We build inspection equipment, and our customers now ask for a bridge coordinate measuring machine for medium machined parts. It will stand in workshop inspection rooms and be used every shift.

1. Volume: 150 machines a year.
2. Measuring travel: 900 mm across, 1,500 mm lengthwise, 700 mm vertical. A part 700 mm high must pass under everything that moves over it.
3. Parts weigh up to 1,000 kg and lie wholly within the measuring travel. The table top is 700 to 900 mm above the floor and takes M8 clamps.
4. Each axis runs at 500 mm/s and reaches that speed within 1 s.
5. Positions are read to 1 µm or finer. The room is held at 18 to 22 °C, and results must be referred to 20 °C.
6. The vertical axis carries 4 kg, including an indexing probe head. The head is 62 mm square and seats on a 12 mm pilot with three M3 screws on a 28 mm circle.
7. Overall size is at most 1.9 m wide, 3.3 m long and 3.5 m high, and mass at most 3,500 kg.
8. It stands on an ordinary workshop floor near light machine tools, is not bolted down, and must not tip.
9. Supplies: compressed air at 0.5 to 0.7 MPa, of which it may use 50 normal litres a minute, and our existing control cabinet, which gives 48 V and 6 A peak to each of three motors.
10. On a stop command or loss of air at full speed, every axis stops within 150 mm, before any guideway is damaged. The vertical axis must not drop when power fails.
11. Running into an end of travel at full speed with dead drives must do no damage.
12. Guideways are covered against dust and hands. The operator can drive and stop the machine from the table.

## Design

**What moves, and what stays still**

The heaviest thing in the room is the part, so I first ask whether it should move. With a fixed bridge and a moving table, a 1,500 mm part travelling 1,500 mm sweeps 3,000 mm before I add any guide or drive, and the lengthwise motor has to accelerate 1,000 kg plus a table. A cantilever arm gives better access, but a load at its tip sags it 16 times as much as the same load at the middle of a beam of the same section and span resting on both ends. I choose a moving bridge over a fixed granite table.

The bridge runs on a dovetail cut into the right side of the granite. The left leg floats on one air pad on the bare table and is free sideways. That matters because the aluminium beam grows more than granite: over the 1,250 mm between the legs, a second guide would fight about 0.02 mm per kelvin.

The foot's two top pads are 640 mm apart and 100 mm across, and total travel including overrun is 1,664 mm. Together that is 2,404 mm of track, so the table is 2,500 mm long. It is 1,400 wide and 280 thick, weighs 2,675 kg and has 33 M8 inserts.

**Floating 188 kg without letting it yaw**

I estimate 138 kg for the bridge, 40 kg for the carriage and 10 kg for the ram. Rolling guides would need no air, but their friction reverses with direction and winds up a light structure. The customer has air, so I use flat pads on a 0.01 mm film at 0.4 MPa.

The bridge weighs 1,844 N. Four flank pads on the dovetail's undercut faces, the outer two sprung to 560 N, pull the foot down by 4 × 560 × sin 20° = 766 N. The total is 2,610 N. Two 100 mm pads at 1,060 N and one 64 × 90 pad at 730 N lift 2,850 N. With the carriage at the far left the support leg's pad may carry more than its 730 N, and its film then runs thinner; at 0.002 mm it lifts 1,460 N. The split has to be measured.

One-sided drive costs yaw. A 295 N emergency stop, acting about 0.5 m from the centre of mass, changes the flank forces by 295 × 0.5 / 0.64 = 230 N. The 560 N preload covers that.

**A beam that one spring can preload**

A rectangular beam 410 × 300 mm with 10 mm walls is about twice as stiff in bending, but its perimeter is 265 mm longer, which adds 11 kg to the moving mass. It also needs preload in two directions. I choose a triangle: level underside 410 mm deep, front leaning back at 45°, rear at 70°. One sprung pad on the rear pulls the carriage against both other faces.

With 1,050 N there and 490 N of carriage weight, the force balance gives 1,396 N on the front pads and 856 N underneath. Those pads lift 1,860 N and 1,460 N. The rear pad lifts only 730 N at 0.01 mm, so under its 1,050 N spring the film runs thinner; at 0.002 mm it would lift 1,460 N. That film has to be measured. With a second moment of area of about 1.1 × 10⁸ mm⁴, 490 N at mid-span sags the beam about 2.6 µm, which can be mapped out.

The ram is a 90 mm square tube with 8 mm walls, held by ten 40 mm pads in two sets 278 mm apart. Fully down, it hangs 749 mm below the lower set, and 1 N sideways at its end bends it 0.9 µm, before the give of the air films.

In all there are 23 pads. Each tilts on an 8 mm ball, and 16 are set by a fine screw; these screws also square the axes.

**One drive for three axes**

A ball screw of 25 mm diameter and 20 mm lead would have to turn at 1,500 rpm, and over 2 m between simple end bearings it whirls at about 760 rpm. I use toothed belts.

A 110 W, 48 V motor gives 0.35 N·m. Two belt stages give 9:1, and the axis pulley has a 19.1 mm radius: 0.35 × 9 × 0.9 / 0.0191 = 148 N, with twice that at the current limit. At 120 mm a turn, 500 mm/s needs 2,250 rpm from a 3,000 rpm motor.

- Lengthwise: 188 kg plus an allowance of 20 kg for drive inertia reaches full speed in 208 × 0.5 / 148 = 0.7 s. One second needs 104 N, which leaves 44 N for chain and bellows drag.
- Across: the same drive moves about 50 kg.
- Vertical: a counterweight would add the ram's own mass to the carriage, so a 25 mm air cylinder inside the ram carries it. With a 10 mm rod, 0.24 to 0.32 MPa lifts 99 to 132 N, which matches about 10 kg with a light head and 13.5 kg with 4 kg fitted. The motor's 0.7 N·m brake holds 330 N at the belt, more than the ram weighs with the cylinder empty.

The reducer shafts are C45 in 6000 ball bearings, and one reducer design serves all three axes.

**Stopping before the air is gone**

The bridge carries 26 J at full speed; at 295 N it stops in 88 mm, and the carriage's 9 J in about 30 mm. A 2 litre tank behind a check valve feeds the pads meanwhile. At 35 litres a minute it loses only 0.3 bar a second. Hydraulic dampers of 80 mm and 30 mm stroke end the two horizontal axes with roughly 300 N. The ram ends on rubber.

**Making 150 a year**

Long constant sections are extruded: beam, ram, legs, rails and tower frame. The tracks on beam and ram are milled, ground, hard-anodised and lapped. The foot and saddle have ribs and bosses in several directions, so they are sand-cast in A356 with machining stock on the seats. Most plates are laser-cut 6061, and the sheet brackets are laser-cut steel, bent. Straight covers are bent sheet; the large shaped ones are ABS, vacuum-formed with 3° of draft, because this volume does not repay injection moulds of that size.

I buy the granite, motors, belts, scales, dampers, isolators, cylinder, air unit and probe head.

**Getting wires and air to the probe**

Leads enter through sockets behind the table and run along a trough beside it. They pass through a chain of 42 mm bend radius, up the hollow drive leg and along the beam. A second chain behind the beam reaches the carriage, and a loop in the tower follows the ram. Small boards gather the sensors at each axis.

**Putting it together**

The granite goes down on three isolators and is levelled. The foot and drive leg slide onto the dovetail as one unit, and the support leg stands on its pad. The carriage slides onto the beam before the beam goes onto the legs. Then come the drives, belts and covers of the two horizontal axes, then the tower with the ram and its drive, the carriage's covers, the probe head, and last what stands on the table. Sprung pads get their springs only once the track lies between them. Covers come off by screws reached from outside, bellows are held by hook-and-loop tape, and the large reducer pulleys have no flanges, so a slackened belt slides off sideways.

**Check against the brief**

The model does not yet have the changes that point 12 calls for: it still has the shorter legs and ram, and it lacks bellows at the beam's underside, the support leg's strip of table and the lower ram.

1. Volume: the processes suit 150 a year; not costed.
2. Travel: met, 900 × 1,500 × 700 mm. With the ram up and the probe level, a part has 759 mm. With the probe pointing down on its 50 mm extension, the lowest 54 mm of travel lies in the table and cannot be used. Turned level, the probe has all 700 mm, from 84 mm above the table.
3. Part: table height met at 800 mm, clamps by 33 M8 inserts; full load to be tested. A 500 mm steel cube at the rear of the travel puts about 2,400 kg on the rear isolator, and a 1,000 kg slab standing across the rear edge about 2,500 kg. The front isolators are rated 2,500 kg; at the rear that would leave nothing for the jolt of setting a part down, so the rear isolator is rated 3,500 kg, which leaves the part's own weight once more. Being stiffer, it may let more vibration through.
4. Speed: met by calculation, at 0.7 s of the 1 s on the heaviest axis; drag to be tested against the 44 N left.
5. Reading: met, 0.5 µm. Sensors on the members that carry the scales, and on the part, correct for temperature. I have no calculated figure for length accuracy; it must be mapped and tested.
6. Probe load and mounting: met. The cylinder's 132 N lifts the ram with 4 kg fitted, and the 90 mm square flange has a 12 mm bore and three clearance holes for M3 screws on a 28 mm circle.
7. Size and mass: met, 1,692 × 2,942 × 3,151 mm and about 3,100 kg estimated.
8. Floor: four cones with bolts 3 mm clear of the table stop it tipping: the table's 2,675 kg centres 625 mm inside the rear pair, and only the bridge's 188 kg can pass beyond. Isolation is to be tested.
9. Supplies: met for air, at 35 of the 50 litres a minute. The motors suit 48 V, but 6 A must give the 0.7 N·m of an emergency stop; that takes at least 0.117 N·m/A, which their maker has yet to confirm. The cabinet must also give 24 V for switches, valve, joystick box and brake and 12 V for the probe head, which is still to be agreed.
10. Stopping: not shown yet. Braking at 295 N takes 88 of the 150 mm by calculation, which leaves 62 mm, or 0.12 s at full speed, for pressure switch, relay and amplifier; their total delay is to be tested. The brake holds the ram.
11. End impact: met by calculation across and lengthwise, at about 290 N and 320 N, with 9 J on dampers rated 20 J and 26 J on 50 J. The vertical axis has only rubber and is to be tested, once the buffer's force at about 4 J is worked out.
12. Covers: missed in part. Bellows and housings cover the dovetail and the beam's front and rear, but the beam's underside, the support leg's strip of table and the lower ram are bare, and only the pads' own air keeps them clean. Hands can still reach all three, so no machine may be sold until they have bellows whose drag fits the drives; at the support leg it pulls 1,250 mm from the guide, and the yaw this causes has to be measured. At its upper stop the ram's end is only 9 mm below the carriage, too little for a folded bellows, so legs and ram must both grow by the difference, which keeps the 700 mm of travel and the part's 759 mm. The folded height has to be worked out; the machine has 3,500 − 3,151 = 349 mm of height to spare. Control: met, with a joystick box and stop button.

design.py (build123d, millimetres) builds the pieces and their assembly, and ends with product, the parts list, where each made piece names the folder of its shop programs. Part 1 of 5:

FILE: design.py
"""Moving-bridge coordinate measuring machine on air bearings, with a slanted beam.

x runs across the table from its left edge, y along it from the front, z up from the floor.
"""
from contextlib import contextmanager
from math import acos, asin, cos, degrees, hypot, pi, radians, sin, sqrt, tan

from build123d import *


# ---------------------------------------------------------------- standard sizes
PITCH = {2: 0.4, 3: 0.5, 4: 0.7, 5: 0.8, 6: 1, 8: 1.25, 20: 2.5}
CLEAR = {3: 3.4, 4: 4.5, 5: 5.5, 6: 6.6, 8: 9}
COUNTERBORE = {5: (10, 5.5), 6: (11, 7), 8: (15, 9)}  # diameter, depth
CAP_HEAD = {3: (5.5, 2.5), 4: (7, 3), 5: (8.5, 4), 6: (10, 5), 8: (13, 6)}  # ISO 4762: head, key
BUTTON_HEAD = {3: (5.7, 1.65, 2), 4: (7.6, 2.2, 2.5), 5: (9.5, 2.75, 3)}  # ISO 7380: head, height, key
SUNK_HEAD = 11.2  # ISO 10642 M5
BOLT_HEAD = 12.5  # ISO 4017 M20
CLINCH_SHANK = 6.4  # self-clinching nut M5
PLATE, SKIN, STEEL_SKIN, STRAP, SHELL = 10, 1.5, 2, 3, 3  # plates, light covers, trough, brackets, formed covers
EDGE_BREAK = 0.3  # on the cut edges of plates and covers
DRAFT, CAST_DRAFT, CAST_FILLET = 3, 2, 4
DOWELS = {6: (20, 12), 4: (16, 8), 3: (10, 6)}  # ISO 2338 m6: length, and how much of it is pressed in
DOWEL_PRESS, DOWEL_SLIP = -0.01, 0.02  # reamed holes: the piece that keeps the pin, and the one that comes off it
DOWEL_POSITION = 0.05  # the zone that holds the axis of a dowel hole in the drive side of the bridge
DIAMOND_HEAD, DIAMOND_LAND, DIAMOND_FLANK = 5.99, 1, 30  # g6; in its hole of 6.02 it takes 0.1 of error in the pins' distance
SPRING_PIN = (3, 16)  # ISO 8752

STROKES = (-445, 455), (-1160, 340), (-524, 176)  # 900 x 1500 x 700 for measuring
TRIP, OVERTRAVEL = 2, (30, 82, 16)  # beyond the strokes: to where the limit switches open and the dampers begin, and to the stops
X_RANGE, Y_RANGE, Z_RANGE = ((low - over, high + over) for (low, high), over in zip(STROKES, OVERTRAVEL))
B_RANGE, A_RANGE = (-180, 180), (-90, 15)

# ---------------------------------------------------------------- table and what stands on it
TABLE_W, TABLE_L, TABLE_TOP, TABLE_T = 1400, 2500, 800, 280
TABLE_UNDER = TABLE_TOP - TABLE_T
GUIDE_X = 1302  # middle of the dovetail
DOVETAIL_HALF, DOVETAIL_LAND, FLANK, GROOVE_HALF, GROOVE_DEPTH = 80, 5, 20, 174, 110
LIFT_HOLE, LIFT_AT = 45, (260, 655)
INSERT_D, INSERT_L, INSERT_PITCH, FIRST_INSERT = 16, 30, 335, (300, 360)
INSERT_KEY, INSERT_KEY_ZS = (14, 3), (-12, -22)  # grooves for the adhesive: diameter and width
ISOLATORS = [(330, 560), (1060, 560), (600, 1875)]
PEDESTAL_D, PEDESTAL_WALL, PEDESTAL_L = 245, 6, 340
PEDESTAL_PLATE_D, PEDESTAL_PLATE_T, PEDESTAL_PCD = 300, 12, 276
ISOLATOR_H, ISOLATOR_THREAD, HEIGHT_BOLT_L = 96, 50, 70  # the bolt levels the table by 15 each way
PRESSURE_PLATE, PRESSURE_RECESS = (100, 12), (36, 2)  # diameter and height
TIP_BOLT_L, TIP_GAP = 110, 3  # a part of 1000 kg takes up 0.8 of this gap
CONE_XS, CONE_YS = (160, 1200), (290, 1875)
CONE_BASE, CONE_TIP, CONE_H, CONE_BOSS = 200, 70, 430, 40
CONE_WALLS = (10, 14)  # at the rim and under the boss: the casting freezes from the rim toward its riser
STAND_BASE, STAND_TIP, STAND_H, SPHERE_D, SPHERE_Z = 100, 36, 170, 30, 1037
RACK_FOOT_D, RACK_FOOT_H, RACK_POST_D, RACK_POST_L = 60, 24, 16, 164
RACK_W, RACK_T, RACK_L, RACK_NOSE = 30, 15, 700, 165
JOG_AT, JOG_TURN, JOG_L, JOG_W, JOG_HEAD, JOG_H = (1014, 162), 4, 300, 58, (85, 70), 50
JOG_STOP_Y, JOG_STICK_Y = 55, 262
SENSOR_AT = (1080, 2065)

# ---------------------------------------------------------------- air bearings
FILM, PAD_T, PAD_GAP, PAD_WALL = 0.01, 18, 22, 16
PAD_FACE = PAD_GAP + PAD_WALL  # from the track to the face under the lock nut
# At 0.4 MPa the pads of 40, 60, 64 x 90 and 100 lift 175, 400, 730 and 1060 N on a film of 0.01, and 340, 780, 1460 and 2120 N
# on the last 0.002. Each takes 1.5 normal litres a minute, all 23 of them 35.
PAD_PORT = {40: 15, 60: 20, 100: 30, "64x90": 22}  # from the middle to the air port
PAD_RIM = {40: -20, 60: 30, 100: 50, "64x90": 32}  # where the cross duct is drilled in, and plugged
PAD_BACK_EDGE = {40: 0.5, 60: 2, 100: 2}  # the chamfer leaves a flat seat all round the sealing ring of the air fitting
PAD_GROOVE = {40: 0.015, 60: 0.02, 100: 0.02, "64x90": 0.02}  # depth; the grooves hold about a tenth of the film's air, so the film damps
SPOKES, SPOKE_W, SPOKE_REACH = 6, 1, 0.86  # grooves from the jet in the middle, and how far toward the rim they run
LONG_PAD, LONG_PAD_R, PAD_EDGE = (90, 64), 14, 0.5
DUCT_Z, RISER_D, PLUG_L, PORT_TAP_L = 8, 2.5, 5, 7
KEEPER_Y, KEEPER_L, KEEPER_HOLE, KEEPER_PLAY = 14, 25, 3.6, 0.5  # a screw M3 whose head stands clear of the wall keeps the pad captive
PAD_SEAT, LEAD_IN = 36, 1  # spot face round a pad's screws; chamfer where a track enters its pads
JET_D, JET_L, JET_BORE = 4, 3, 0.25
BALL_D, CUP_DEPTH, SEAT_DEPTH = 8, 2.5, 4  # the ball lies in a cup of its own radius in the pad, and in a cone in the screw
BALL_Z = FILM + PAD_T - CUP_DEPTH + BALL_D / 2
PAD_THREAD, PAD_SCREW_L, PRELOAD_SCREW_L, SCREW_FLATS, SCREW_HEX_L = 12, 28, 30, 8, 4
STACK_BORE, STACK_DEPTH, STACK_HOLE = 8.2, 7.5, 4.2
# discs to DIN 2093, height when free, height when fitted, newtons
SPRINGS = {"Ram springs": ("B8, five nested pairs", 4.25, 3.6, 180), "Flank springs": ("A8, three nests of three", 4.2, 3.8, 560),
           "Hook springs": ("A8, two nests of five", 4.4, 4.1, 1050)}
FITTING_D, FITTING_H, FITTING_HOLE = 8, 15, 9
SPOT = 2  # depth of the machined seats on the castings

# ---------------------------------------------------------------- drives, stops, scales and services
SHAFT_D, SHAFT_COLLAR, MOTOR_SHAFT, FLAT = 10, 13, 6, 0.5
BEARING_D, BEARING_W, BEARING_LIP, LIP_HOLE, BEARING_GAP = 26, 8, 2, 23, 8  # ball bearing 6000
BEARING_SEAT, JOURNAL, SHAFT_PLAY = BEARING_D + 0.02, SHAFT_D + 0.01, 0.02  # H7 and m5; the pulleys slide on
BEARING_END = BEARING_LIP + 2 * BEARING_W + BEARING_GAP
CIRCLIP_GROOVE, CIRCLIP_SLOT, CIRCLIP_T = 27.2, 1.3, 1.2  # DIN 472, 26 x 1.2
BLOCK_T, REDUCER_HALF, REDUCER_X, MOTOR_STEP, MOTOR_WEB = 30, 32, (-24, 157), 97, 6
OUTPUT_STAGE, MOTOR_STAGE = 61.5, 65.6  # between the shafts: 15 to 36 teeth on a belt of 255, 16 to 60 on one of 252
MOTOR_X = OUTPUT_STAGE + MOTOR_STAGE
ECCENTRIC_D, ECCENTRIC_THROW, ECCENTRIC_PLAY = 38, 2, 0.04  # it carries the middle shaft, and is turned to tension the output belt
ECCENTRIC_FLANGE, ECCENTRIC_FLATS, ECCENTRIC_FLANGE_T = 44, 41, 4
REDUCER_SCREWS = (22, 86)
RETURN_HALF, RETURN_GAP, RETURN_SCREW, RETURN_JACK = 25, 3, 17, 9
MOTOR_D, MOTOR_L, BRAKE_L, MOTOR_PCD, MOTOR_PILOT, MOTOR_NOSE, MOTOR_SLIDE = 54, 115, 25, 40, 22, 28, 4
HUB_GAP = 1
# pitch, teeth, outside, groove depth and width, face, flange and its thickness, hub and its length, bore, set screw or None for a cross pin;
# the large ones have no flanges, so that a slackened belt slides on from the side
PULLEYS = {
    "Small pulley": (3, 16, 14.52, 1.28, 2, 10.3, 18, 1.2, 14, 7.5, MOTOR_SHAFT, (3, 4)),
    "Large pulley": (3, 60, 56.53, 1.28, 2, 10.3, 0, 1.2, 33, 7.5, SHAFT_D, (5, 10)),
    "Middle pulley": (5, 15, 22.73, 2.16, 3.25, 17, 28, 1.5, 18, 8, SHAFT_D, None),
    "Output pulley": (5, 36, 56.15, 2.16, 3.25, 17, 0, 1.5, 33, 8, SHAFT_D, (5, 10)),
    "Axis pulley": (5, 24, 37.05, 2.16, 3.25, 17, 42, 1.5, 27, 8, SHAFT_D, (5, 8)),
}
BELTS = {3: (9, 0.8, 0.38), 5: (15, 1.17, 0.57)}  # by pitch: width, back and land from the pitch line
STAGE_PULLEY_L, STAGE_BELT_Z, AXIS_PULLEY_L, AXIS_BELT_Z = 20.2, 13.85, 28, 19
AXIS_RADIUS = 24 * 5 / (2 * pi)
BELT_BACK = AXIS_RADIUS + BELTS[5][1]
BELT_RISE = 72  # from the seat of the belt bracket to the middle of the belt
JAW_L, JAW_W, JAW_T, JAW_SCREWS, JAW_GROOVE = 45, 40, 8, (13, 13), (3.2, 2.2)
BELT_STRAP, BRACKET_FOOT, BRACKET_SCREWS = 4, 32, [(-10, 21), (10, 21)]  # the belt bracket of X and Y
STOP_H, STOP_FOOT, STOP_T, STOP_W, STOP_SCREWS = 76.2, 50.8, 12.7, 30, (-22, -40)  # angle 3 x 2 x 1/2 inch
BUFFER_D, BUFFER_L, BUFFER_STUD, BUFFER_Z = 30, 30, 20, 32
DAMPERS = {"X": (30, 115), "Y": (80, 140)}
DAMPER_THREAD, DAMPER_NUT, DAMPER_ROD, DAMPER_GUIDE, DAMPER_PISTON = 25, (32, 8), 8, 10, (16, 8)
SWITCH_Z, SWITCH_L, SWITCH_OUT = 60, 40, 4
MAGNETS = {"X": (15, 5), "Y": (25, 10), "Z": (10, 4)}  # they open their switches from 49, 90 and 36 away
SCALE_SENSOR = (20, 12, 5)
GLAND_THREAD, GLAND_FLATS, GLAND_H = 25, 29, 24
CLIPS, CLIP_BASE = {"Lead clip": (6, 5), "Cable clamp": (30, 12)}, 28  # width and height of the way through
GROMMETS = (32, 14)  # their holes
READER, READER_SCREWS, SCALE_W, SCALE_T = (44, 18, 21), (-16, 16), 8, 0.2
CHAIN_W, CHAIN_H, CHAIN_R, CHAIN_WALL, CHAIN_TAB, CHAIN_SCREW = 50, 22, 42, 1.5, 20, 18
CHAIN_RISE = 2 * CHAIN_R + CHAIN_H
BOARD, BOARD_HOLES, BOARD_LIFT = (80, 60, 1.6), (35, 25), 8
PORT_PITCH, MANIFOLD_W, MANIFOLD_H, COLLET, PORT_DEPTH = 12, 16, 14, 4, 7
REGULATOR, REGULATOR_SCREW = 36, 25
SOCKET_THREAD, SOCKET_HOLE = 20, 20.5

# ---------------------------------------------------------------- guide housing: from the front of the dovetail's top
GUIDE = Pos(GUIDE_X, 0, TABLE_TOP)
GUIDE_L, GUIDE_HALF, RAIL_H, RAIL_LIP, RAIL_LEDGE, RAIL_WALL = 2640, 194, 42, 140, (142, 9, 12), 4
RAIL_SCREW_X, RAIL_PORT = 182, (184, 21)
RAIL_SLIDE = 5  # the screws' slots take up 2 of scatter in the table's bushes, and 0.5 that the rail grows against granite
TABLE_EDGE = TABLE_W - GUIDE_X
TROUGH_Z, TROUGH_SKIRT, TROUGH_LIP = -218, -250, 172
TROUGH_L = GUIDE_L / 2  # two lengths end to end
TROUGH_SCREW_Z, TROUGH_SCREW_YS, TROUGH_NUT_YS = -236, (100, 600, 1100), (110, 660, 1210)
RAIL_SCREW_YS = [start + y for start in (0, TROUGH_L) for y in TROUGH_NUT_YS]
GUIDE_PLATE_HALF, GUIDE_PLATE_Z = 191, (-211, 39)
TABLE_SCREWS = [(-150, -160), (-80, -160), (60, -160)]
TIE_RODS, DRIVE_COVER_SCREWS = [(-170, -195), (80, -195)], (-120, 30)
SOCKETS = {"Jog socket": (2550, -170), "Signal socket": (2585, -170), "Power socket": (2620, -170),
           "Sensor socket": (2550, -135), "Valve socket": (2585, -135), "Air bulkhead": (2620, -135),
           "Control socket": (2585, -100), "Head socket": (2620, -100)}
GUIDE_CAP_HALF, GUIDE_CAP_Z, GUIDE_CAP_DEPTH, GUIDE_CAP_GAP = 197, (-218, 45), 151, 0.5
GUIDE_CAP_TOP, GUIDE_CAP_BOTTOM = (53, 63), (33, 38)  # chamfers: back, down
CAP_SLOT, CAP_SLOT_Z, CAP_SCREW_X, GUIDE_CAP_POST = (200, 26, 8), -125, 80, 130
Y_BELT_X, Y_BELT_Z, Y_SCALE_X, Y_CHAIN_X = -150, -50, 68, 137
Y_DAMPER_X, Y_SWITCH_X, Y_DAMPER_OUT = -154, -114, 24  # under the belt, beside the flank pads' way
DAMPER_BLOCK_X, DAMPER_BLOCK_T, DAMPER_BLOCK_H, DAMPER_BLOCK_SCREWS = (-171, -103), 30, 35, (-132, 8)
Y_BELLOWS, Y_FOLDS = (172, 13), 64
PLEAT, CLOTH, BELLOWS_END = 24, 0.5, 3  # folded right up, a bellows stands 24.5 high in slots of 26 and 27
Y_BOARD_AT, Y_LEAD_HOLE = (52, -60), (-100, -20)
AIR_UNIT_AT, AIR_UNIT_SCREW = (480, 735), 90
TANK_AT, TANK_D, TANK_L, TANK_PORT, TANK_OUT, TANK_SCREWS = (830, 685), 98, 300, 15, 60, (90, 62)

# ---------------------------------------------------------------- foot and legs
FOOT_Y = 1705
FOOT = Pos(GUIDE_X, FOOT_Y, TABLE_TOP)
FOOT_HALF_W, FOOT_HALF_L, DECK_TOP, LEG_SEAT = 135, 390, PAD_FACE + SPOT, 50
FOOT_PAD_Y, FLANK_PAD_Z, BRACKET_T, BRACKET_X, BRACKET_SCREW = 320, -50, 40, (96, 126), (111, 11)
BRACKET_DOWEL_XS, STRIKER_T, STRIKER_SCREW_XS = (101, 121), 20, (-119, -103)
RIB_X, RIB_TOP, RIB_CREST, SEAT_X, FOOT_SLOT = 82, 110, 250, 95, (110, 54, 30, 68)
FOOT_READER_Y, Y_CLAMP_Y, FOOT_MANIFOLD_Y, FOOT_TUBE_HOLE, FOOT_TUBE_SLOT = -365, -365, 230, (112, 265), (54, 180)
FOOT_COVER_HALF, FOOT_COVER_Y, FOOT_COVER_Z, FOOT_COVER_CHAMFER = 139, (127, 456), (46, 131), 26
FOOT_POSTS, FOOT_POST_L = (165, 375), 90
Y_CHAIN_END, Y_CHAIN_WEB, Y_CHAIN_SCREWS = -40, -50, [(106, -72), (126, -72)]
DRIVE_LEG, DRIVE_LEG_WALL, DRIVE_LEG_PORT = (282, 250), 5, (120, 104)
RIB_NOTCH, HAND_HOLE = (98, 64), (50, (150, 220))  # half width and heights
PANEL_HALF, PANEL_Z, PANEL_SCREWS = 135, (112, 267), [(0, 245), (-112, 121), (112, 121)]
LEG_DOWEL = 16  # beside two of a leg's screws
SUPPORT_AT, SUPPORT_LEG, SUPPORT_LEG_WALL, SUPPORT_LEG_PORT = (52, 1728), (76, 270), 4, (25, 122)
SHOE_GAP, SHOE_PAD_Y = 5, -60  # the pad lies toward the carriage, so that both pads of the foot bear more evenly
HATCH, HATCH_LAP, HATCH_SCREWS = (90, 32), (15, 16), (35, 40)  # for the spanners on the support leg's pad screw
LEG_TOP, HEAD_PLATE_T, HEAD_PLATE_Y = 1775, 15, (1580, 1880)
LEFT_HEAD_X, RIGHT_HEAD_X = (-40, 125), (1135, 1470)
LEFT_BEAM_SCREWS, RIGHT_BEAM_SCREWS, BEAM_SCREW_YS = (-15, 108), (1148, 1456), (1620, 1850)
BEAM_DOWEL_YS = (1690, 1815)
LEFT_DUCT, RIGHT_DUCT, DUCT_Y = (52, 20), (1380, 50), 1710  # x, diameter

# ---------------------------------------------------------------- beam: from the front edge of its underside
BEAM_Y, BEAM_Z, BEAM_X = 1480, LEG_TOP + HEAD_PLATE_T, (-40, 1470)
BEAM = Pos(0, BEAM_Y, BEAM_Z)
SLANT, REAR_SLANT = 45, 70
SLOPE = BEAM * Rot(SLANT, 0, 0)  # x, up the slanted face, out of it
BEAM_BASE, BEAM_WALL, BEAM_WEB, BEAM_CORNER, BEAM_RELIEF = 410, 10, 6, 16, (150, 320, 2)
BEAM_FRONT = BEAM_BASE * sin(radians(REAR_SLANT)) / sin(radians(SLANT + REAR_SLANT))
BEAM_WEBS = [((170, 0), (124, 124), 0.75), ((290, 0), (370, 110), 0.5), ((219, 219), (341, 188), 0.75)]
COVER_N, COVER_FRONT, COVER_BOTTOM, COVER_TOP = 165, -140, 23, 440
ROOF_LINE = [(222, COVER_TOP), (358, COVER_TOP), (442, 376), (412, 346), (412, 5)]
ROOF_SCREW_XS, ROOF_SCREW_Y, ROOF_END_SCREWS = (115, 515, 915, 1315), 233, (50, 230)
WINDOW, LEDGE_N, RAIL_SKIN = (-15, 338), 133, 3  # the opening between the beam's rails, up the slope
NOSE_PORTS, TOP_PORTS = [(-122, 30.5), (-112, 55)], [(375, 140), (440, 140)]
BEAM_CAP_X, BEAM_CAP_DEPTH, BEAM_CAP_PLAY, BEAM_CAP_R = (10, 1450), 123, 7, 14
BEAM_CAP_POSTS, BEAM_POST_L = [(-53, 67), (215, 395), (400, 380)], (60, 90)
X_BELT_U, X_STOP_U, X_SCALE_Y, X_DAMPER_AT = 340, 235, 1503, (170, 105)
X_BELT_N = PAD_FACE + BELT_RISE
X_BELLOWS, X_FOLDS = (-28, 350, 137), 32
SHELF_Y, SHELF_Z, SHELF_T = 383, 287, 5  # middle and top of the shelf
SHELF_RIB_Y, SHELF_RIB_H = 390, 40  # the rib keeps the shelf from sagging into the hook's way
BEAM_DUCT, CHAIN_DUCT, SWITCH_DUCT = (275, -28, GROMMETS[0]), (505, -22, GROMMETS[0]), (275, 20, GROMMETS[1])  # through the end plate
X_BOARD_AT, X_MANIFOLD_AT, REGULATOR_AT = (432, 82), (365, -15), (510, 45)

# ---------------------------------------------------------------- carriage: from the ram's axis, level with the beam's underside
RAM_X, RAM_Y = 645, 1430
CARRIAGE = Pos(RAM_X, RAM_Y, BEAM_Z)
SADDLE = SLOPE * Pos(RAM_X, 0, 0)
SADDLE_X, SADDLE_U, SADDLE_PAD_XS, SADDLE_PAD_US = (-113, 230), (74, 415), (-90, 50, 190), (100, 360)
WEDGE_X, WEDGE_T, WEDGE_TOP, WEDGE_END, SLEEVE_SCREW_ZS = 50, 22, 138, 300, (135, 205)
HOOK_X, HOOK_T, HOOK_FOOT, HOOK_U, HOOK_SCREW, HOOK_PAD = 35, 40, 18, (385, 445), (11, 400), 49  # it loads both under pads alike
X_CLAMP_X, Z_BOARD_AT, SADDLE_MANIFOLD_AT = 150, (135, 165), (145, 250)
CHEEK_SCREW_US, CHEEK_U, CHEEK_FRONT = (170, 290), (-12, 312), -95
RAM, RAM_R, RAM_WALL, RAM_PORT, RAM_Z, FLANGE_T, RAM_CAP_T = 90, 4, 8, 37, (-263, 917), 12, 15
RAM_DOWEL, COLLAR_DOWEL = (41, 26), (75, -25)
SLEEVE = RAM + 2 * PAD_FACE
SLEEVE_Z, COLLAR_H, Z_PAD_ZS, Z_PAD_SPREAD = (-PAD_GAP, 252), 46, (-50, 228), 21
NOSE_NOTCH, BEAM_NOTCH, SLEEVE_SCREW = (-50, 16, 122), (58, 45), (75, 45)
WING_X, WING_FRONT, WING_Y, UNDER_PAD_XS, UNDER_PAD_Y, X_READER_X = 195, 62, 147, (-55, 155), 115, 110
Z_READER, Z_MANIFOLD_ZS = (-33, 90), (120, 160)
SLEEVE_CAP_T, SLEEVE_CAP_RIGHT, RAM_PLAY, TOWER_DUCT = 15, 128, 3, ((-36, 18), (85, 100))
TOWER_FOOT = SLEEVE_Z[1] + SLEEVE_CAP_T
TOWER_X, TOWER_Y, TOWER_CHAMFER, TOWER_TOP, TOWER_SKIRT = (-105, 90), (-115, 110), 24, 1357, 113
FRAME_L, FRAME_WALLS, FRAME_TOES, FRAME_NOTCH = 1020, (8, 4), (-40, 70), (45, 72)
FRAME_PORTS, TOWER_SCREW_YS, TOWER_SCREW_ZS = [(-94, -29), (-94, 100), (30, 100)], (40, 88), (510, 860, 1210)
LID_POSTS, LID_POST_L = [(-70, -20), (60, -20), (-10, 85)], 60
Z_BELT_X, Z_BELT_Y, Z_STOP_Y, Z_CLAMP_RISE, Z_CLAMP_SCREWS = 58, 15, 75, 32, [(20, -23), (34, -23)]
TONGUE, RAM_LEAD_HOLE = (-80, -30, 88), (-27, 0)
RAM_LEADS = {"head": (0, -4.5, 5), "air": (0, 4.5, 6), "sensor": (-5, -1, 3)}  # place in the gland, and diameter
CYLINDER_D, CYLINDER_L, CYLINDER_NOSE, ROD_D, ROD_TOP, ROD_L = 28, 800, 22, 10, 1160, 820
YELLOW_X, YELLOW_N, YELLOW_RIM, YELLOW_FRONT, YELLOW_END = (-130, 285), 200, 169, -230, 520
YELLOW_STEP, YELLOW_NOSE, YELLOW_SCREW_US, FORM_R, YELLOW_BLEND = (-102, 425), (-144, 18), (20, 280), 6, 45
COLLAR_WEDGE, RISER_WEDGE = (-70, 165, -183, 149), (-88, 90, 63, 522)  # from x, to x, front, top
PAN_X, PAN_Z, PAN_BOX, PAN_STEP, PAN_SCREW_YS = (-132, 287), (-16, 17), (-108, 208, -112, -74), (55, -4), (-30, 10)
HOOD_X, HOOD_FRONT, HOOD_POSTS, HOOD_POST_L = (-75, 170), -134.5, [(115, -70), (115, -35)], 100

# ---------------------------------------------------------------- probe head: from the face of the ram's flange
FLANGE_Z = RAM_Z[0] - FLANGE_T
HEAD = CARRIAGE * Pos(0, 0, FLANGE_Z)
HEAD_W, HEAD_NECK, HEAD_BODY, HEAD_PCD = 62, (38, 10), 75, 28
HEAD_PILOT = (12, 5)
PIVOT_DROP, SWIVEL_D, SWIVEL_W, MOUNT_L = 107, 56, 27, 38
PROBE_D, EXTENSION_L, PROBE_L, STYLUS_L = 13, 50, 28, 20


# ================================================================ drawing aids
UP, DOWN = (Align.CENTER, Align.CENTER, Align.MIN), (Align.CENTER, Align.CENTER, Align.MAX)
CUT, KEEP = Mode.SUBTRACT, Mode.INTERSECT
WAYS = {"+X": (1, 0, 0), "-X": (-1, 0, 0), "+Y": (0, 1, 0), "-Y": (0, -1, 0), "+Z": (0, 0, 1), "-Z": (0, 0, -1)}
HERE, FLIP, ABOUT_TURN = Pos(), Rot(180, 0, 0), Rot(0, 0, 180)
FAR = 3000


def both(half, middle=0):
    return middle - half, middle + half


def grid(firsts, seconds):
    return [(a, b) for a in firsts for b in seconds]


def corners(a, b):
    return grid(both(a), both(b))


def circle_of(count, diameter, start=0):
    turns = [radians(start + 360 * k / count) for k in range(count)]
    return [(diameter / 2 * cos(a), diameter / 2 * sin(a)) for a in turns]


def frame(origin, z, x):
    """A place by its origin and the ways of its z and x."""
    return Plane(origin=origin, z_dir=WAYS.get(z, z), x_dir=WAYS.get(x, x)).location


def on(way, level, points):
    """Places on the face that looks along `way`; each point gives the other two coordinates."""
    k = "XYZ".index(way[1])
    return [frame((*p[:k], level, *p[k:]), way, "+X" if k else "+Y") for p in points]


def at(base, spots, lift=0):
    """Places given from `base`, lifted along their own z."""
    return [base * spot * Pos(0, 0, lift) for spot in spots]


def to_beam(u, n):
    """From up the slope and out of it, to back and up."""
    a = radians(SLANT)
    return u * cos(a) - n * sin(a), u * sin(a) + n * cos(a)


def to_slope(back, up):
    a = radians(SLANT)
    return back * cos(a) + up * sin(a), up * cos(a) - back * sin(a)


def step(point, angle, length):
    return point[0] + length * cos(radians(angle)), point[1] + length * sin(radians(angle))


def beside(points, distance, closed=False):
    """The line that runs at `distance` to the right of the points."""
    line = [Vector(*p[:2]) for p in points]
    rights = [(b - a).normalized().cross(Vector(0, 0, 1)) for a, b in zip(line, line[1:] + line[:closed])]
    pairs = zip([rights[-1 if closed else 0]] + rights, rights + rights[-1:])
    return [tuple(p + (a + b) * distance / (1 + a.dot(b)))[:2] for p, (a, b) in zip(line, pairs)]


class Outline(BaseSketchObject):
    """A polygon; a third number rounds that corner, and `radius` rounds the others."""

    def __init__(self, points, radius=0, mode=Mode.ADD):
        if sum(a[0] * b[1] - a[1] * b[0] for a, b in zip(points, points[1:] + points[:1])) < 0:
            points = points[::-1]
        face = Face(Wire.make_polygon([p[:2] for p in points]))
        for p in points:
            r = p[2] if len(p) == 3 else radius
            if r:
                face = face.fillet_2d(r, [face.vertices().sort_by_distance((*p[:2], 0))[0]])
        super().__init__(face, mode=mode)


class Window(Outline):
    """A rectangle between two pairs of coordinates."""

    def __init__(self, xs, ys, radius=0, mode=Mode.ADD):
        super().__init__([(xs[0], ys[0]), (xs[1], ys[0]), (xs[1], ys[1]), (xs[0], ys[1])], radius, mode)


class BentSection(Outline):
    """Section of a bent sheet that lies to the right of the points; the inside radius is one thickness."""

    def __init__(self, points, thickness):
        near, far = list(points), beside(points, thickness)
        for k in range(1, len(points) - 1):
            a, b, c = (Vector(*p) for p in points[k - 1:k + 2])
            left = (b - a).cross(c - b).Z > 0
            near[k] += (thickness * (1 if left else 2),)
            far[k] += (thickness * (2 if left else 1),)
        super().__init__(near + far[::-1])


def across(y=0):
    """The x-z plane at y; a sketch on it is extruded toward -y."""
    return Plane.XZ.offset(-y)


def block(xs, ys, zs, mode=Mode.ADD):
    with Locations((min(xs), min(ys), min(zs))):
        Box(*(abs(b - a) for a, b in (xs, ys, zs)), align=Align.MIN, mode=mode)


def rod(d, zs, mode=Mode.ADD, x=0, y=0):
    with Locations((x, y, min(zs))):
        Cylinder(d / 2, abs(zs[1] - zs[0]), align=UP, mode=mode)


def hexagon(flats, zs, mode=Mode.ADD):
    with BuildSketch(Plane.XY.offset(min(zs))) as section:
        RegularPolygon(flats / 2, 6, major_radius=False)
    extrude(section.sketch, abs(zs[1] - zs[0]), mode=mode)


def turned(points, mode=Mode.ADD):
    """Revolves (radius, z) points about z."""
    with BuildSketch(Plane.XZ) as half:
        Outline(points)
    revolve(half.sketch, Axis.Z, mode=mode)


def drafted(plane, points, height):
    """A prism on `plane` that narrows by the draft of a formed cover."""
    with BuildPart() as prism:
        with BuildSketch():
            Outline(points)
        extrude(amount=height, taper=DRAFT)
    return plane.location * prism.part


def drill(d, depth, spots):
    with Locations(*spots):
        Cylinder(d / 2, depth, align=DOWN, mode=CUT)


def tap(m, depth, spots):
    """A blind thread; its pilot runs three pitches deeper."""
    drill(m, depth, spots)
    drill(m - PITCH[m], depth + 3 * PITCH[m], spots)


def counterbore(m, depth, spots):
    drill(CLEAR[m], depth, spots)
    drill(*COUNTERBORE[m], spots)


def drill_point(d, depth, spots):
    with Locations(*[spot * Pos(0, 0, -depth) for spot in spots]):
        Cone(0, d / 2, 0.3 * d, align=DOWN, mode=CUT)


def dowel_holes(d, spots, pressed, through=0):
    """The places lie in the joint's face, their z out of the piece that keeps the pins."""
    length, held = DOWELS[d]
    fit, depth, mouths = (DOWEL_PRESS, held + 1, spots) if pressed else (DOWEL_SLIP, length - held + 1, [spot * FLIP for spot in spots])
    drill(d + fit, through or depth, mouths)
    if not through:
        drill_point(d - 0.2, depth, mouths)


def close_positions(pressed=(), slip=()):
    """What a piece's drawing asks of its dowel holes; the places are those of dowel_holes."""
    inside = at(HERE, pressed, -3) + at(HERE, slip, 3)
    return {"features": [{"at": xyz(spot), "position": DOWEL_POSITION} for spot in inside]}


def edges_broken(bent, thickness, in_seam=lambda point: False):
    """A bent cover with its cut edges broken on both sides; in a seam, which runs along y, the break ends at the bend."""
    with BuildPart() as cover:
        add(bent)
        rims = [face for face in cover.faces().filter_by(GeomType.PLANE) if 2 * face.area < thickness * face.outer_wire().length]
        around = [edge for face in rims for edge in face.edges()]
        edges = ShapeList(edge for edge in around if around.count(edge) == 1)
        chamfer([edge for edge in edges if not in_seam(edge.center())], EDGE_BREAK)
        for edge in edges.filter_by(Axis.Y).filter_by(lambda edge: in_seam(edge.center())):
            with BuildSketch(Plane(edge @ 0, x_dir=(1, 0, 0), z_dir=edge % 0)):
                RegularPolygon(EDGE_BREAK, 4)
            extrude(amount=edge.length, mode=CUT)
    return cover.part


def pad_holes(pads):
    """The fine thread for each pad's screw, the hole that keys the pad by its air fitting, and the one for its keeper."""
    for size, spot, _ in pads:
        drill(PAD_THREAD, PAD_WALL, [spot * Pos(0, 0, PAD_FACE)])
        drill(FITTING_HOLE, PAD_WALL + SPOT, [spot * Pos(PAD_PORT[size], 0, PAD_FACE + SPOT)])
        drill(KEEPER_HOLE, PAD_WALL, [spot * Pos(0, KEEPER_Y, PAD_FACE)])


def lead_in(spots, half=FAR):
    """Chamfers the end of a track; each place lies on that edge, with z out of the track and x along it."""
    for spot in spots:
        with BuildSketch(Plane(spot * Plane.XZ.location)) as section:
            Outline([(-1, -LEAD_IN - 1), (LEAD_IN + 1, 1), (-1, 1)])
        extrude(section.sketch, half, both=True, mode=CUT)


def round_over(part, radius, open_at):
    """Rounds all edges of a form but those in its open faces, given as (axis index, coordinate)."""
    closed = [e for e in part.edges()
              if not any(all(abs(tuple(v)[k] - level) < 1e-3 for v in e.vertices()) for k, level in open_at)]
    return fillet(closed, radius)


# ================================================================ where things sit
def insert_at(column, row):
    return FIRST_INSERT[0] + column * INSERT_PITCH, FIRST_INSERT[1] + row * INSERT_PITCH


INSERTS = on("+Z", TABLE_TOP, [insert_at(*p) for p in grid(range(3), range(7))
                               + grid((0.5, 1.5), [row + 0.5 for row in range(6)])])
STAND, RACK = Pos(*insert_at(1, 3), TABLE_TOP), Pos(*insert_at(2, 3), TABLE_TOP)
RACK_POSTS = [(0, 0), (0, INSERT_PITCH)]
JOG = Pos(*JOG_AT, TABLE_TOP) * Rot(0, 0, JOG_TURN)
AIR_UNIT = frame((AIR_UNIT_AT[0], TABLE_L, AIR_UNIT_AT[1]), "+Y", "-X")
AIR_UNIT_HOLES = on("+Z", 0, grid(both(AIR_UNIT_SCREW), [0]))
TANK = frame((TANK_AT[0], TABLE_L, TANK_AT[1]), "+Y", "-X")
TANK_HOLES = on("+Z", 0, corners(*TANK_SCREWS))

# Pads: diameter, place on the track (z out of it, x toward the air port), its springs or None
FLANK_PAD = (DOVETAIL_HALF + (FLANK_PAD_Z + DOVETAIL_LAND) * tan(radians(FLANK)), FLANK_PAD_Z)
FLANK_SPOT = Pos(FLANK_PAD[0], 0, FLANK_PAD[1]) * Rot(0, 90 + FLANK, 0) * ABOUT_TURN
FOOT_PADS = [(100, frame((0, y, 0), "+Z", (0, -y, 0)), None) for y in both(FOOT_PAD_Y)]
FLANK_PADS = [("64x90", FLANK_SPOT, springs) for springs in ("Flank springs", None)]  # the outer ones are sprung
SHOE_PADS = [("64x90", frame((0, SHOE_PAD_Y, 0), "+Z", "-X"), None)]
SADDLE_PADS = [("64x90", frame((SADDLE_PAD_XS[0], SADDLE_PAD_US[0], 0), "+Z", "+Y"), None),
               ("64x90", frame((SADDLE_PAD_XS[2], SADDLE_PAD_US[0], 0), "+Z", "+Y"), None),
               (60, frame((SADDLE_PAD_XS[1], SADDLE_PAD_US[1], 0), "+Z", "+X"), None)]
REAR_OUT = 90 - REAR_SLANT - SLANT  # the rear track's normal, from the slope
REAR_PAD = step((BEAM_FRONT, 0), REAR_OUT - 90, HOOK_PAD)
HOOK_PADS = [("64x90", frame((0, *REAR_PAD), (0, *step((0, 0), REAR_OUT, 1)), (0, *step((0, 0), REAR_OUT - 90, 1))), "Hook springs")]
UNDER_PADS = [("64x90", frame((x, UNDER_PAD_Y, 0), "-Z", "+Y"), None) for x in UNDER_PAD_XS]


def ram_pads(z):
    """One set round the ram: two in front and one at the left are fixed, the rear and the right one sprung."""
    half = RAM / 2
    return [(40, frame((-Z_PAD_SPREAD, -half, z), "-Y", "-X"), None), (40, frame((Z_PAD_SPREAD, -half, z), "-Y", "+X"), None),
            (40, frame((-half, 0, z), "-X", "-Y"), None), (40, frame((half, 0, z), "+X", "-Y"), "Ram springs"),
            (40, frame((0, half, z), "+Y", "+X"), "Ram springs")]


# Reducers and return blocks: z along the shafts from the face under the axis pulley
Y_REDUCER = Pos(Y_BELT_X, TABLE_L + PLATE + REDUCER_HALF, Y_BELT_Z - AXIS_BELT_Z)
Y_RETURN = Pos(Y_BELT_X, -PLATE - RETURN_GAP - RETURN_HALF, Y_BELT_Z - AXIS_BELT_Z) * ABOUT_TURN
X_REDUCER = frame((BEAM_X[1] + PLATE + REDUCER_HALF, X_BELT_U, X_BELT_N - AXIS_BELT_Z), "+Z", "-Y")
X_RETURN = frame((BEAM_X[0] - PLATE - RETURN_GAP - RETURN_HALF, X_BELT_U, X_BELT_N - AXIS_BELT_Z), "+Z", "+Y")
FRAME_TOP = TOWER_FOOT + FRAME_L
Z_REDUCER = frame((Z_BELT_X + AXIS_BELT_Z, Z_BELT_Y, TOWER_FOOT + REDUCER_HALF), "-X", "+Y")
Z_RETURN = frame((Z_BELT_X - AXIS_BELT_Z, Z_BELT_Y, FRAME_TOP - RETURN_GAP - RETURN_HALF), "+X", "-Y")
REDUCER_EDGES = {side: on(way, side * REDUCER_HALF, grid(REDUCER_SCREWS, [-BLOCK_T / 2])) for side, way in ((-1, "-Y"), (1, "+Y"))}
MOTOR_HOLES = on("+Z", 0, circle_of(4, MOTOR_PCD, 45))
ECCENTRIC = Pos(OUTPUT_STAGE, -ECCENTRIC_THROW, 0)
ECCENTRIC_LOCKS = {side: ECCENTRIC * on(way, side * ECCENTRIC_D / 2, [(0, -BEARING_LIP - BEARING_W - BEARING_GAP / 2)])[0]
                   for side, way in ((-1, "-Y"), (1, "+Y"))}  # where the tip of a set screw bears, between the bearings
RETURN_EDGE = on("-Y", -RETURN_HALF, grid(both(RETURN_SCREW), [-BLOCK_T / 2]))
RETURN_JACKS = on("-Y", -RETURN_HALF, grid([0], both(RETURN_JACK, -BLOCK_T / 2)))

# Belt clamps: x along the belt, y out of its back, on X and Y z toward the bracket's seat
Y_CLAMP = frame((Y_BELT_X + BELT_BACK, Y_CLAMP_Y, Y_BELT_Z), "+Z", "-Y")
X_CLAMP = frame((X_CLAMP_X, X_BELT_U - BELT_BACK, X_BELT_N), "-Z", "+X")
RAM_TOP = RAM_Z[1] + RAM_CAP_T
Z_CLAMP = frame((Z_BELT_X, Z_BELT_Y - BELT_BACK, RAM_TOP + Z_CLAMP_RISE), "+X", "+Z")
JAW_HOLES = on("+Y", 0, corners(*JAW_SCREWS))
BRACKET_HOLES = on("-Z", BELT_RISE - BELT_STRAP, BRACKET_SCREWS)

# Stops: x toward the moving member, z out of their seat
CHEEK_XS = (SADDLE_X[0] - PLATE, SADDLE_X[1] + PLATE)
FRAME_X = (TOWER_X[0] + SKIN, TOWER_X[1] - SKIN)
X_STOPS = [frame((RAM_X + X_RANGE[0] + CHEEK_XS[0] - BUFFER_L, X_STOP_U, -BEAM_RELIEF[2]), "+Z", "+X"),
           frame((RAM_X + X_RANGE[1] + CHEEK_XS[1] + BUFFER_L, X_STOP_U, -BEAM_RELIEF[2]), "+Z", "-X")]
Z_STOPS = [frame((FRAME_X[0] + FRAME_WALLS[0], Z_STOP_Y, RAM_Z[1] + Z_RANGE[0] - BUFFER_L), "+X", "+Z"),
           frame((FRAME_X[0] + FRAME_WALLS[0], Z_STOP_Y, RAM_TOP + Z_RANGE[1] + BUFFER_L), "+X", "-Z")]
STOP_HOLES = on("+Z", 0, grid(STOP_SCREWS, [0]))

# Dampers: from the nose, z along the rod
Y_DAMPER_Z = DAMPER_BLOCK_H / 2 - GROOVE_DEPTH
Y_DAMPERS = [on(way, FOOT_Y + end + side * STRIKER_T / 2, [(Y_DAMPER_X, Y_DAMPER_Z)])[0] for end, side, way in zip(Y_RANGE, (-1, 1), ("+Y", "-Y"))]
Y_SWITCHES = [Pos(Y_SWITCH_X - Y_DAMPER_X, 0, 0) * spot for spot in at(HERE, Y_DAMPERS, -Y_DAMPER_OUT)]
DAMPER_BLOCKS = [Pos(0, spot.position.Y, -GROOVE_DEPTH) for spot in at(HERE, Y_SWITCHES, -DAMPER_BLOCK_T / 2)]
DAMPER_BLOCK_HOLES = on("+Z", 0, grid(DAMPER_BLOCK_SCREWS[:1], both(DAMPER_BLOCK_SCREWS[1])))
X_DAMPERS = [on(way, RAM_X + end + cheek + side * (TRIP + DAMPERS["X"][0]), [X_DAMPER_AT])[0]
             for end, cheek, side, way in zip(STROKES[0], CHEEK_XS, (-1, 1), ("+X", "-X"))]

# Clips: x along the cable, z out of their seat
Y_LEAD_X, X_LEAD_U, LOOP_Y, LOOP_BOTTOM = -70, 278, 5, 605  # the loop keeps 35 of straight fall at the ram's upper stop
Y_CLIPS = [frame((Y_LEAD_X, y, -GROOVE_DEPTH), "+Z", "+Y") for y in range(450, 2400, 480)]
X_CLIPS = [Pos(x, X_LEAD_U, -BEAM_RELIEF[2]) for x in range(100, 1400, 300)]
TOWER_CLIPS = ([frame((-19, TOWER_Y[1] - FRAME_WALLS[1], z), "-Y", "+Z") for z in (400, 660, 1050)]
               + [frame((FRAME_X[0] + FRAME_WALLS[0], LOOP_Y, 760), "+X", "+Z")])

# Temperature sensors on the members that carry the scales: x toward the lead, z out of their seat
Y_SENSOR = frame((Y_LEAD_X - 17, TABLE_L / 2, -GROOVE_DEPTH), "+Z", "+Y")
X_SENSOR = Pos(850, X_LEAD_U - 15, -BEAM_RELIEF[2])
Z_SENSOR = frame((RAM_WALL - RAM / 2, -18, 500), "+X", "+Z")

# Readers: on the scale, x along it, z out of it
Y_READER = frame((Y_SCALE_X, FOOT_READER_Y, 0), "+Z", "+Y")
X_READER = frame((X_READER_X, X_SCALE_Y - RAM_Y, 0), "-Z", "+X")
Z_READER_AT = frame((-RAM / 2, *Z_READER), "-X", "+Z")
READER_HOLES = on("+Z", PAD_FACE, grid(READER_SCREWS, [0]))

# Chains: from the underside of the fixed end, x toward the cables' way in; it stands at the middle of the stroke
Y_CHAIN = frame((Y_CHAIN_X, FOOT_Y + Y_CHAIN_END + sum(Y_RANGE) / 2, TROUGH_Z + STEEL_SKIN), "+Z", "+Y")
X_CHAIN = Pos(RAM_X + HOOK_X - CHAIN_TAB / 2 + sum(X_RANGE) / 2, SHELF_Y, SHELF_Z)
CHAIN_FIXED = on("-Z", 0, grid([CHAIN_TAB / 2], both(CHAIN_SCREW)))


def chain_moving(stroke):
    return on("+Z", CHAIN_RISE, grid([CHAIN_TAB / 2 - sum(stroke) / 2], both(CHAIN_SCREW)))


def chain_bend(stroke):
    return -(sum(stroke) / 2 + (stroke[1] - stroke[0]) / 2) / 2 - 30


# Boards, manifolds and regulator: z out of their seat
END_FACE = BEAM_X[1] + PLATE
Y_BOARD = frame((Y_BOARD_AT[0], TABLE_L + PLATE, Y_BOARD_AT[1]), "+Y", "-X")
X_BOARD, X_MANIFOLD, X_REGULATOR = on("+X", END_FACE, [X_BOARD_AT, X_MANIFOLD_AT, REGULATOR_AT])
Z_BOARD = Pos(*Z_BOARD_AT, DECK_TOP) * ABOUT_TURN
SADDLE_MANIFOLD = Pos(*SADDLE_MANIFOLD_AT, DECK_TOP)
FOOT_MANIFOLDS = [turn * Pos(0, FOOT_MANIFOLD_Y, DECK_TOP) for turn in (ABOUT_TURN, HERE)]
SLEEVE_MANIFOLDS = [frame((SLEEVE / 2, 0, z), "+X", way) for z, way in zip(Z_MANIFOLD_ZS, ("-Y", "+Y"))]
BOARD_POSTS = on("+Z", 0, corners(*BOARD_HOLES))
REGULATOR_HOLES = on("+Z", 0, grid([0], both(REGULATOR_SCREW)))


def manifold_holes(outlets):
    return on("+Z", 0, grid(both(PORT_PITCH * (outlets + 1) / 2), [0]))


def each(bases, spots, lift=0):
    return [spot for base in bases for spot in at(base, spots, lift)]


# Screws that go into the table
RAIL_HOLES = on("+Z", 0, grid([-RAIL_SCREW_X], RAIL_SCREW_YS))
TROUGHS = [GUIDE, GUIDE * Pos(0, TROUGH_L, 0)]
TROUGH_HOLES = on("+X", TABLE_EDGE, grid(TROUGH_SCREW_YS, [TROUGH_SCREW_Z]))
TABLE_THREADS = [(5, 12, at(GUIDE, RAIL_HOLES[:-1] + each(DAMPER_BLOCKS, DAMPER_BLOCK_HOLES))),
                 (6, 16, at(AIR_UNIT, AIR_UNIT_HOLES) + at(TANK, TANK_HOLES)),
                 (8, 20, each(TROUGHS, TROUGH_HOLES) + at(GUIDE, on("-Y", 0, TABLE_SCREWS) + on("+Y", TABLE_L, TABLE_SCREWS)))]


# ================================================================ standard parts
def make_screw(m, length):
    head, key = CAP_HEAD[m]
    with BuildPart() as screw:
        rod(head, (0, m))
        rod(m, (-length, 0))
        hexagon(key, (m / 2, m), CUT)
    return screw.part


def make_button_screw(m, length):
    head, height, key = BUTTON_HEAD[m]
    with BuildPart() as screw:
        turned([(0, -length), (m / 2, -length), (m / 2, 0), (head / 2, 0), (head / 2, 0.2 * height), (0.3 * head + 0.2, height), (0, height)])
        hexagon(key, (0.2 * height, height), CUT)
    return screw.part


def make_sunk_screw(m, length):
    with BuildPart() as screw:
        turned([(0, -length), (m / 2, -length), (m / 2, (m - SUNK_HEAD) / 2), (SUNK_HEAD / 2, 0), (0, 0)])
        hexagon(3, (-2, 0), CUT)
    return screw.part


def make_set_screw(m, length):
    with BuildPart() as screw:
        rod(m, (-length, 0))
        hexagon(m / 2, (-m / 2, 0), CUT)
    return screw.part


def make_stud(m, length):
    with BuildPart() as stud:
        rod(m, (-length, 0))
    return stud.part


def make_nut(m, flats, height):
    with BuildPart() as nut:
        hexagon(flats, (0, height))
        rod(m, (0, height), CUT)
    return nut.part


def make_clinch_nut():
    with BuildPart() as nut:
        rod(8.7, (0, 2))
        rod(CLINCH_SHANK, (-0.9, 0))
        rod(5, (-1, 2), CUT)
    return nut.part


def make_levelling_bolt(length):
    with BuildPart() as bolt:
        hexagon(30, (0, BOLT_HEAD))
        rod(20, (-length, 0))
    return bolt.part


def make_dowel(d):
    with BuildPart() as pin:
        rod(d, (0, DOWELS[d][0]))
        chamfer(pin.edges().filter_by(GeomType.CIRCLE), d / 10)
    return pin.part


def make_diamond_pin():
    """A dowel of 6 whose free end bears on two lands only; x points to the round dowel of its pair."""
    length, held = DOWELS[6]
    tip = DIAMOND_HEAD / 2 + DIAMOND_LAND / 2 / tan(radians(DIAMOND_FLANK))
    with BuildPart() as pin:
        add(make_dowel(6))
        with BuildSketch(mode=Mode.PRIVATE) as head:
            Circle(DIAMOND_HEAD / 2)
            Outline([(x * tan(radians(DIAMOND_FLANK)), y) for x, y in circle_of(4, 2 * tip)], mode=KEEP)
        with BuildSketch(Plane.XY.offset(held)):
            Circle(DIAMOND_HEAD)
            add(head.sketch, mode=CUT)
        extrude(amount=length - held, mode=CUT)
    return pin.part


def make_spring_pin():
    d, length = SPRING_PIN
    with BuildPart() as pin:
        rod(d, (-length, 0))
        chamfer(pin.edges().filter_by(GeomType.CIRCLE), 0.3)
        rod(0.6 * d, (-length, 0), CUT)
        block(both(0.2), (-d, 0), (-length, 0), CUT)
    return pin.part


def standoff_sizes(m):
    """Across flats, stud, depth of the tapped hole."""
    return {3: (5.5, 6, 6), 5: (8, 8, 12)}[m]


def make_standoff(m, length):
    flats, stud, hole = standoff_sizes(m)
    with BuildPart() as post:
        hexagon(flats, (0, length))
        rod(m, (-stud, 0))
        rod(m, (length - hole, length), CUT)
    return post.part


def make_ball():
    with BuildPart() as ball:
        Sphere(BALL_D / 2)
    return ball.part


def make_disc_stack(name):
    height = SPRINGS[name][2]
    with BuildPart() as stack:
        rod(BALL_D, (0, height))
        rod(STACK_HOLE, (0, height), CUT)
    return stack.part


def make_jet():
    with BuildPart() as jet:
        rod(JET_D, (0, JET_L))
        rod(JET_BORE, (0, JET_L), CUT)
    return jet.part


def make_blanking_plug(d):
    with BuildPart() as plug:
        rod(d, (-PORT_DEPTH, 0))
        rod(d + 2, (0, 12))
    return plug.part


def make_magnet(axis):
    d, height = MAGNETS[axis]
    with BuildPart() as magnet:
        rod(d, (0, height))
    return magnet.part


def make_scale_sensor():
    with BuildPart() as sensor:
        Box(*SCALE_SENSOR, align=UP)
    return sensor.part


def make_gland():
    with BuildPart() as gland:
        rod(GLAND_THREAD, (-10, 0))
        hexagon(GLAND_FLATS, (0, GLAND_H - 6))
        turned([(0, GLAND_H - 6), (GLAND_FLATS / 2 - 1, GLAND_H - 6), (GLAND_FLATS / 2 - 1, GLAND_H, 4), (0, GLAND_H)])
        for x, y, d in RAM_LEADS.values():  # its rubber insert grips each lead
            rod(d, (-10, GLAND_H), CUT, x, y)
    return gland.part

def make_clip(name):
    width, height = CLIPS[name]
    with BuildPart() as clip:
        block(both(CLIP_BASE / 2), both(max(CLIP_BASE / 2, width / 2 + 7)), (0, 1))
        block(both(4), both(width / 2 + 1.5), (0, height + 1.5))
        block(both(4), both(width / 2), (1, height), CUT)
    return clip.part


def make_grommet(d):
    wall = 1.5
    with BuildPart() as grommet:
        rod(d, (-PLATE, 0))
        for z in (-PLATE - wall, 0):  # a lip on each side of the plate
            rod(d + 2 * wall, (z, z + wall))
        rod(d - 2 * wall, (-PLATE - wall, wall), CUT)
    return grommet.part


def make_fitting():
    with BuildPart() as fitting:
        rod(FITTING_D, (0, FITTING_H))
        rod(5, (-4, 0))
        rod(4, (3, FITTING_H), CUT)
        rod(2, (-4, 3), CUT)
    return fitting.part


def make_bearing_ring(inside, outside):
    with BuildPart() as ring:
        rod(outside, (0, BEARING_W))
        rod(inside, (0, BEARING_W), CUT)
    return ring.part


def make_circlip():
    with BuildPart() as ring:
        with BuildSketch():
            Circle(CIRCLIP_GROOVE / 2)
            with Locations((0, -0.5)):
                Circle(CIRCLIP_GROOVE / 2 - 2.3, mode=CUT)
            with Locations(*grid(both(4.6), [-10.2])):
                Circle(2.2)
                Circle(1, mode=CUT)
            Window(both(2.6), (-CIRCLIP_GROOVE, 0), mode=CUT)
        extrude(amount=CIRCLIP_T)
    return ring.part


def make_pulley(name):
    _, teeth, outside, depth, width, face, flange, rim, hub, hub_l, bore, screw = PULLEYS[name]
    with BuildPart() as pulley:
        with BuildSketch(Plane.XY.offset(hub_l)):
            Circle(outside / 2)
            with PolarLocations(outside / 2 - depth + width, teeth):
                SlotOverall(2 * width, width, mode=CUT)
        extrude(amount=face + 2 * rim)
        rod(hub, (0, hub_l))
        if flange:
            for z in (hub_l, hub_l + rim + face):
                rod(flange, (z, z + rim))
        rod(bore, (0, FAR), CUT)
        drill(*((screw[0], hub / 2) if screw else (SPRING_PIN[0], hub)), on("+Y", hub / 2, [(0, hub_l / 2)]))
    return pulley.part


def make_belt(pitch, teeth, centres):
    """An endless belt round two pulleys, the first at the origin and the second on +x."""
    width, back, land = BELTS[pitch]
    radii = [n * pitch / (2 * pi) for n in teeth]
    normal = degrees(acos((radii[0] - radii[1]) / centres))
    with BuildPart() as belt:
        with BuildSketch():
            for grow, mode in ((back, Mode.ADD), (-land, CUT)):
                first, second = (r + grow for r in radii)
                a, b = step((0, 0), normal, first), step((centres, 0), normal, second)
                with BuildLine():
                    Line(a, b)
                    ThreePointArc(b, (centres + second, 0), (b[0], -b[1]))
                    Line((b[0], -b[1]), (a[0], -a[1]))
                    ThreePointArc((a[0], -a[1]), (-first, 0), a)
                make_face(mode=mode)
        extrude(amount=width / 2, both=True)
    return belt.part


def motor_plugs(length):
    """Power and tachometer leave the terminal box toward the motor's tail."""
    return [frame((MOTOR_D / 2 + 6, y, 40 - length), "-Z", "+X") for y in both(6)]


def make_motor(length):
    with BuildPart() as motor:
        rod(MOTOR_D, (-length, 0))
        chamfer(motor.edges().filter_by(GeomType.CIRCLE), 1)
        rod(MOTOR_PILOT, (0, 2))
        block((MOTOR_D / 2 - 5, MOTOR_D / 2 + 12), both(12), (40 - length, 65 - length))  # terminal box
        rod(33, (-80.2, -14.8), CUT)
        rod(MOTOR_SHAFT + 0.1, (-90.2, 2), CUT)
        drill(4, 8, MOTOR_HOLES)
    return motor.part


def make_armature():
    with BuildPart() as armature:
        rod(32, (-80, -15))
        rod(MOTOR_SHAFT, (-90, MOTOR_NOSE))
        block(both(5), (MOTOR_SHAFT / 2 - FLAT, 5), (MOTOR_WEB, MOTOR_NOSE), CUT)
    return armature.part


def make_buffer():
    with BuildPart() as buffer:
        rod(BUFFER_D, (0, BUFFER_L))
        fillet(buffer.edges().sort_by(Axis.Z)[-1], 2)
        rod(8, (-BUFFER_STUD, 0))
    return buffer.part


def make_damper(axis):
    (stroke, length), (piston, height) = DAMPERS[axis], DAMPER_PISTON
    with BuildPart() as damper:
        rod(DAMPER_THREAD, (-length, 0))
        rod(DAMPER_ROD + 0.1, (-DAMPER_GUIDE, 0), CUT)
        rod(piston + 0.1, (-DAMPER_GUIDE - height - stroke, -DAMPER_GUIDE), CUT)
    return damper.part


def make_damper_rod(axis):
    piston, height = DAMPER_PISTON
    with BuildPart() as plunger:
        rod(DAMPER_ROD, (-DAMPER_GUIDE, DAMPERS[axis][0]))
        rod(piston, (-DAMPER_GUIDE - height, -DAMPER_GUIDE))
    return plunger.part


def make_limit_switch():
    with BuildPart() as switch:
        rod(PAD_THREAD, (SWITCH_OUT - SWITCH_L, SWITCH_OUT))
    return switch.part


def make_reader():
    with BuildPart() as reader:
        block(both(READER[0] / 2), both(READER[1] / 2), (PAD_GAP - READER[2], PAD_GAP))
        drill(3, 6, at(HERE, READER_HOLES, -PAD_WALL))
    return reader.part


def make_scale(stroke):
    with BuildPart() as tape:
        block((stroke[0] - 30, stroke[1] + 30), both(SCALE_W / 2), (0, SCALE_T))
    return tape.part


def make_bellows(length, widths, floor, folds):
    """Pleats along x between two end frames; the further they are drawn out, the lower they lie."""
    end, cloth, heights = BELLOWS_END, CLOTH, (floor, floor + PLEAT + CLOTH)
    pitch = (length - 2 * end - cloth) / (2 * folds)
    rise = sqrt(PLEAT ** 2 - pitch ** 2) + cloth
    pleats = [(end + k * pitch, floor + rise * (k % 2)) for k in range(2 * folds + 1)]
    near = [(x, z - cloth * (k % 2)) for k, (x, z) in enumerate(pleats)]
    far = [(x, z + cloth * (1 - k % 2)) for k, (x, z) in enumerate(pleats)]
    with BuildPart() as bellows:
        with BuildSketch(across(widths[1])):
            Outline(near + far[::-1])
            Window((0, end + 0.1), heights)
            Window((length - end - cloth - 0.1, length), heights)
        extrude(amount=widths[1] - widths[0])
    return bellows.part


def make_chain(stroke):
    """A cable chain with both end brackets."""
    bend, moving, middle = chain_bend(stroke), -sum(stroke) / 2, CHAIN_RISE / 2
    with BuildPart() as chain:
        for wall, mode in ((0, Mode.ADD), (CHAIN_WALL, CUT)):
            with BuildSketch(Plane.XZ):
                for reach, side in ((CHAIN_R + CHAIN_H / 2 - wall, Mode.ADD), (CHAIN_R - CHAIN_H / 2 + wall, CUT)):
                    with Locations((bend, middle)):
                        Circle(reach, mode=side)
                    Window((bend, FAR), both(reach, middle), mode=side)
                Window((0, FAR), (0, middle), mode=CUT)
                Window((moving, FAR), (middle, CHAIN_RISE), mode=CUT)
            extrude(amount=CHAIN_W / 2 - wall, both=True, mode=mode)
        block((0, CHAIN_TAB), both(CHAIN_W / 2), (0, CHAIN_WALL))
        block((moving, moving + CHAIN_TAB), both(CHAIN_W / 2), (CHAIN_RISE - CHAIN_WALL, CHAIN_RISE))
        drill(CLEAR[4], CHAIN_WALL, CHAIN_FIXED + chain_moving(stroke))
    return chain.part


def manifold_ports(outlets):
    """The mouths: the inlet, the outlets in a row, the way through."""
    half, z = PORT_PITCH * (outlets + 2) / 2 + COLLET, MANIFOLD_H / 2
    row = [(PORT_PITCH * (k - (outlets - 1) / 2), z) for k in range(outlets)]
    return on("-X", -half, [(0, z)]) + on("+Y", MANIFOLD_W / 2 + COLLET, row) + on("+X", half, [(0, z)])


def make_manifold(outlets):
    with BuildPart() as manifold:
        block(both(PORT_PITCH * (outlets + 2) / 2), both(MANIFOLD_W / 2), (0, MANIFOLD_H))
        with Locations(*manifold_ports(outlets)):
            Cylinder(5, COLLET, align=DOWN)
        inlet, *row, onward = manifold_ports(outlets)
        drill(4, PORT_DEPTH, row)
        drill(6, PORT_DEPTH, [inlet, onward])
        drill(CLEAR[4], MANIFOLD_H, at(HERE, manifold_holes(outlets), MANIFOLD_H))
    return manifold.part


def make_regulator():
    with BuildPart() as regulator:
        block(both(REGULATOR / 2), both(REGULATOR_SCREW + 6), (0, 4))
        block(both(REGULATOR / 2), both(REGULATOR / 2), (4, REGULATOR))
        turned([(0, REGULATOR), (16, REGULATOR), (10, 58), (13, 58), (13, 72), (0, 72)])  # spring dome and knob
        drill(CLEAR[4], 4, at(HERE, REGULATOR_HOLES, 4))
    return regulator.part
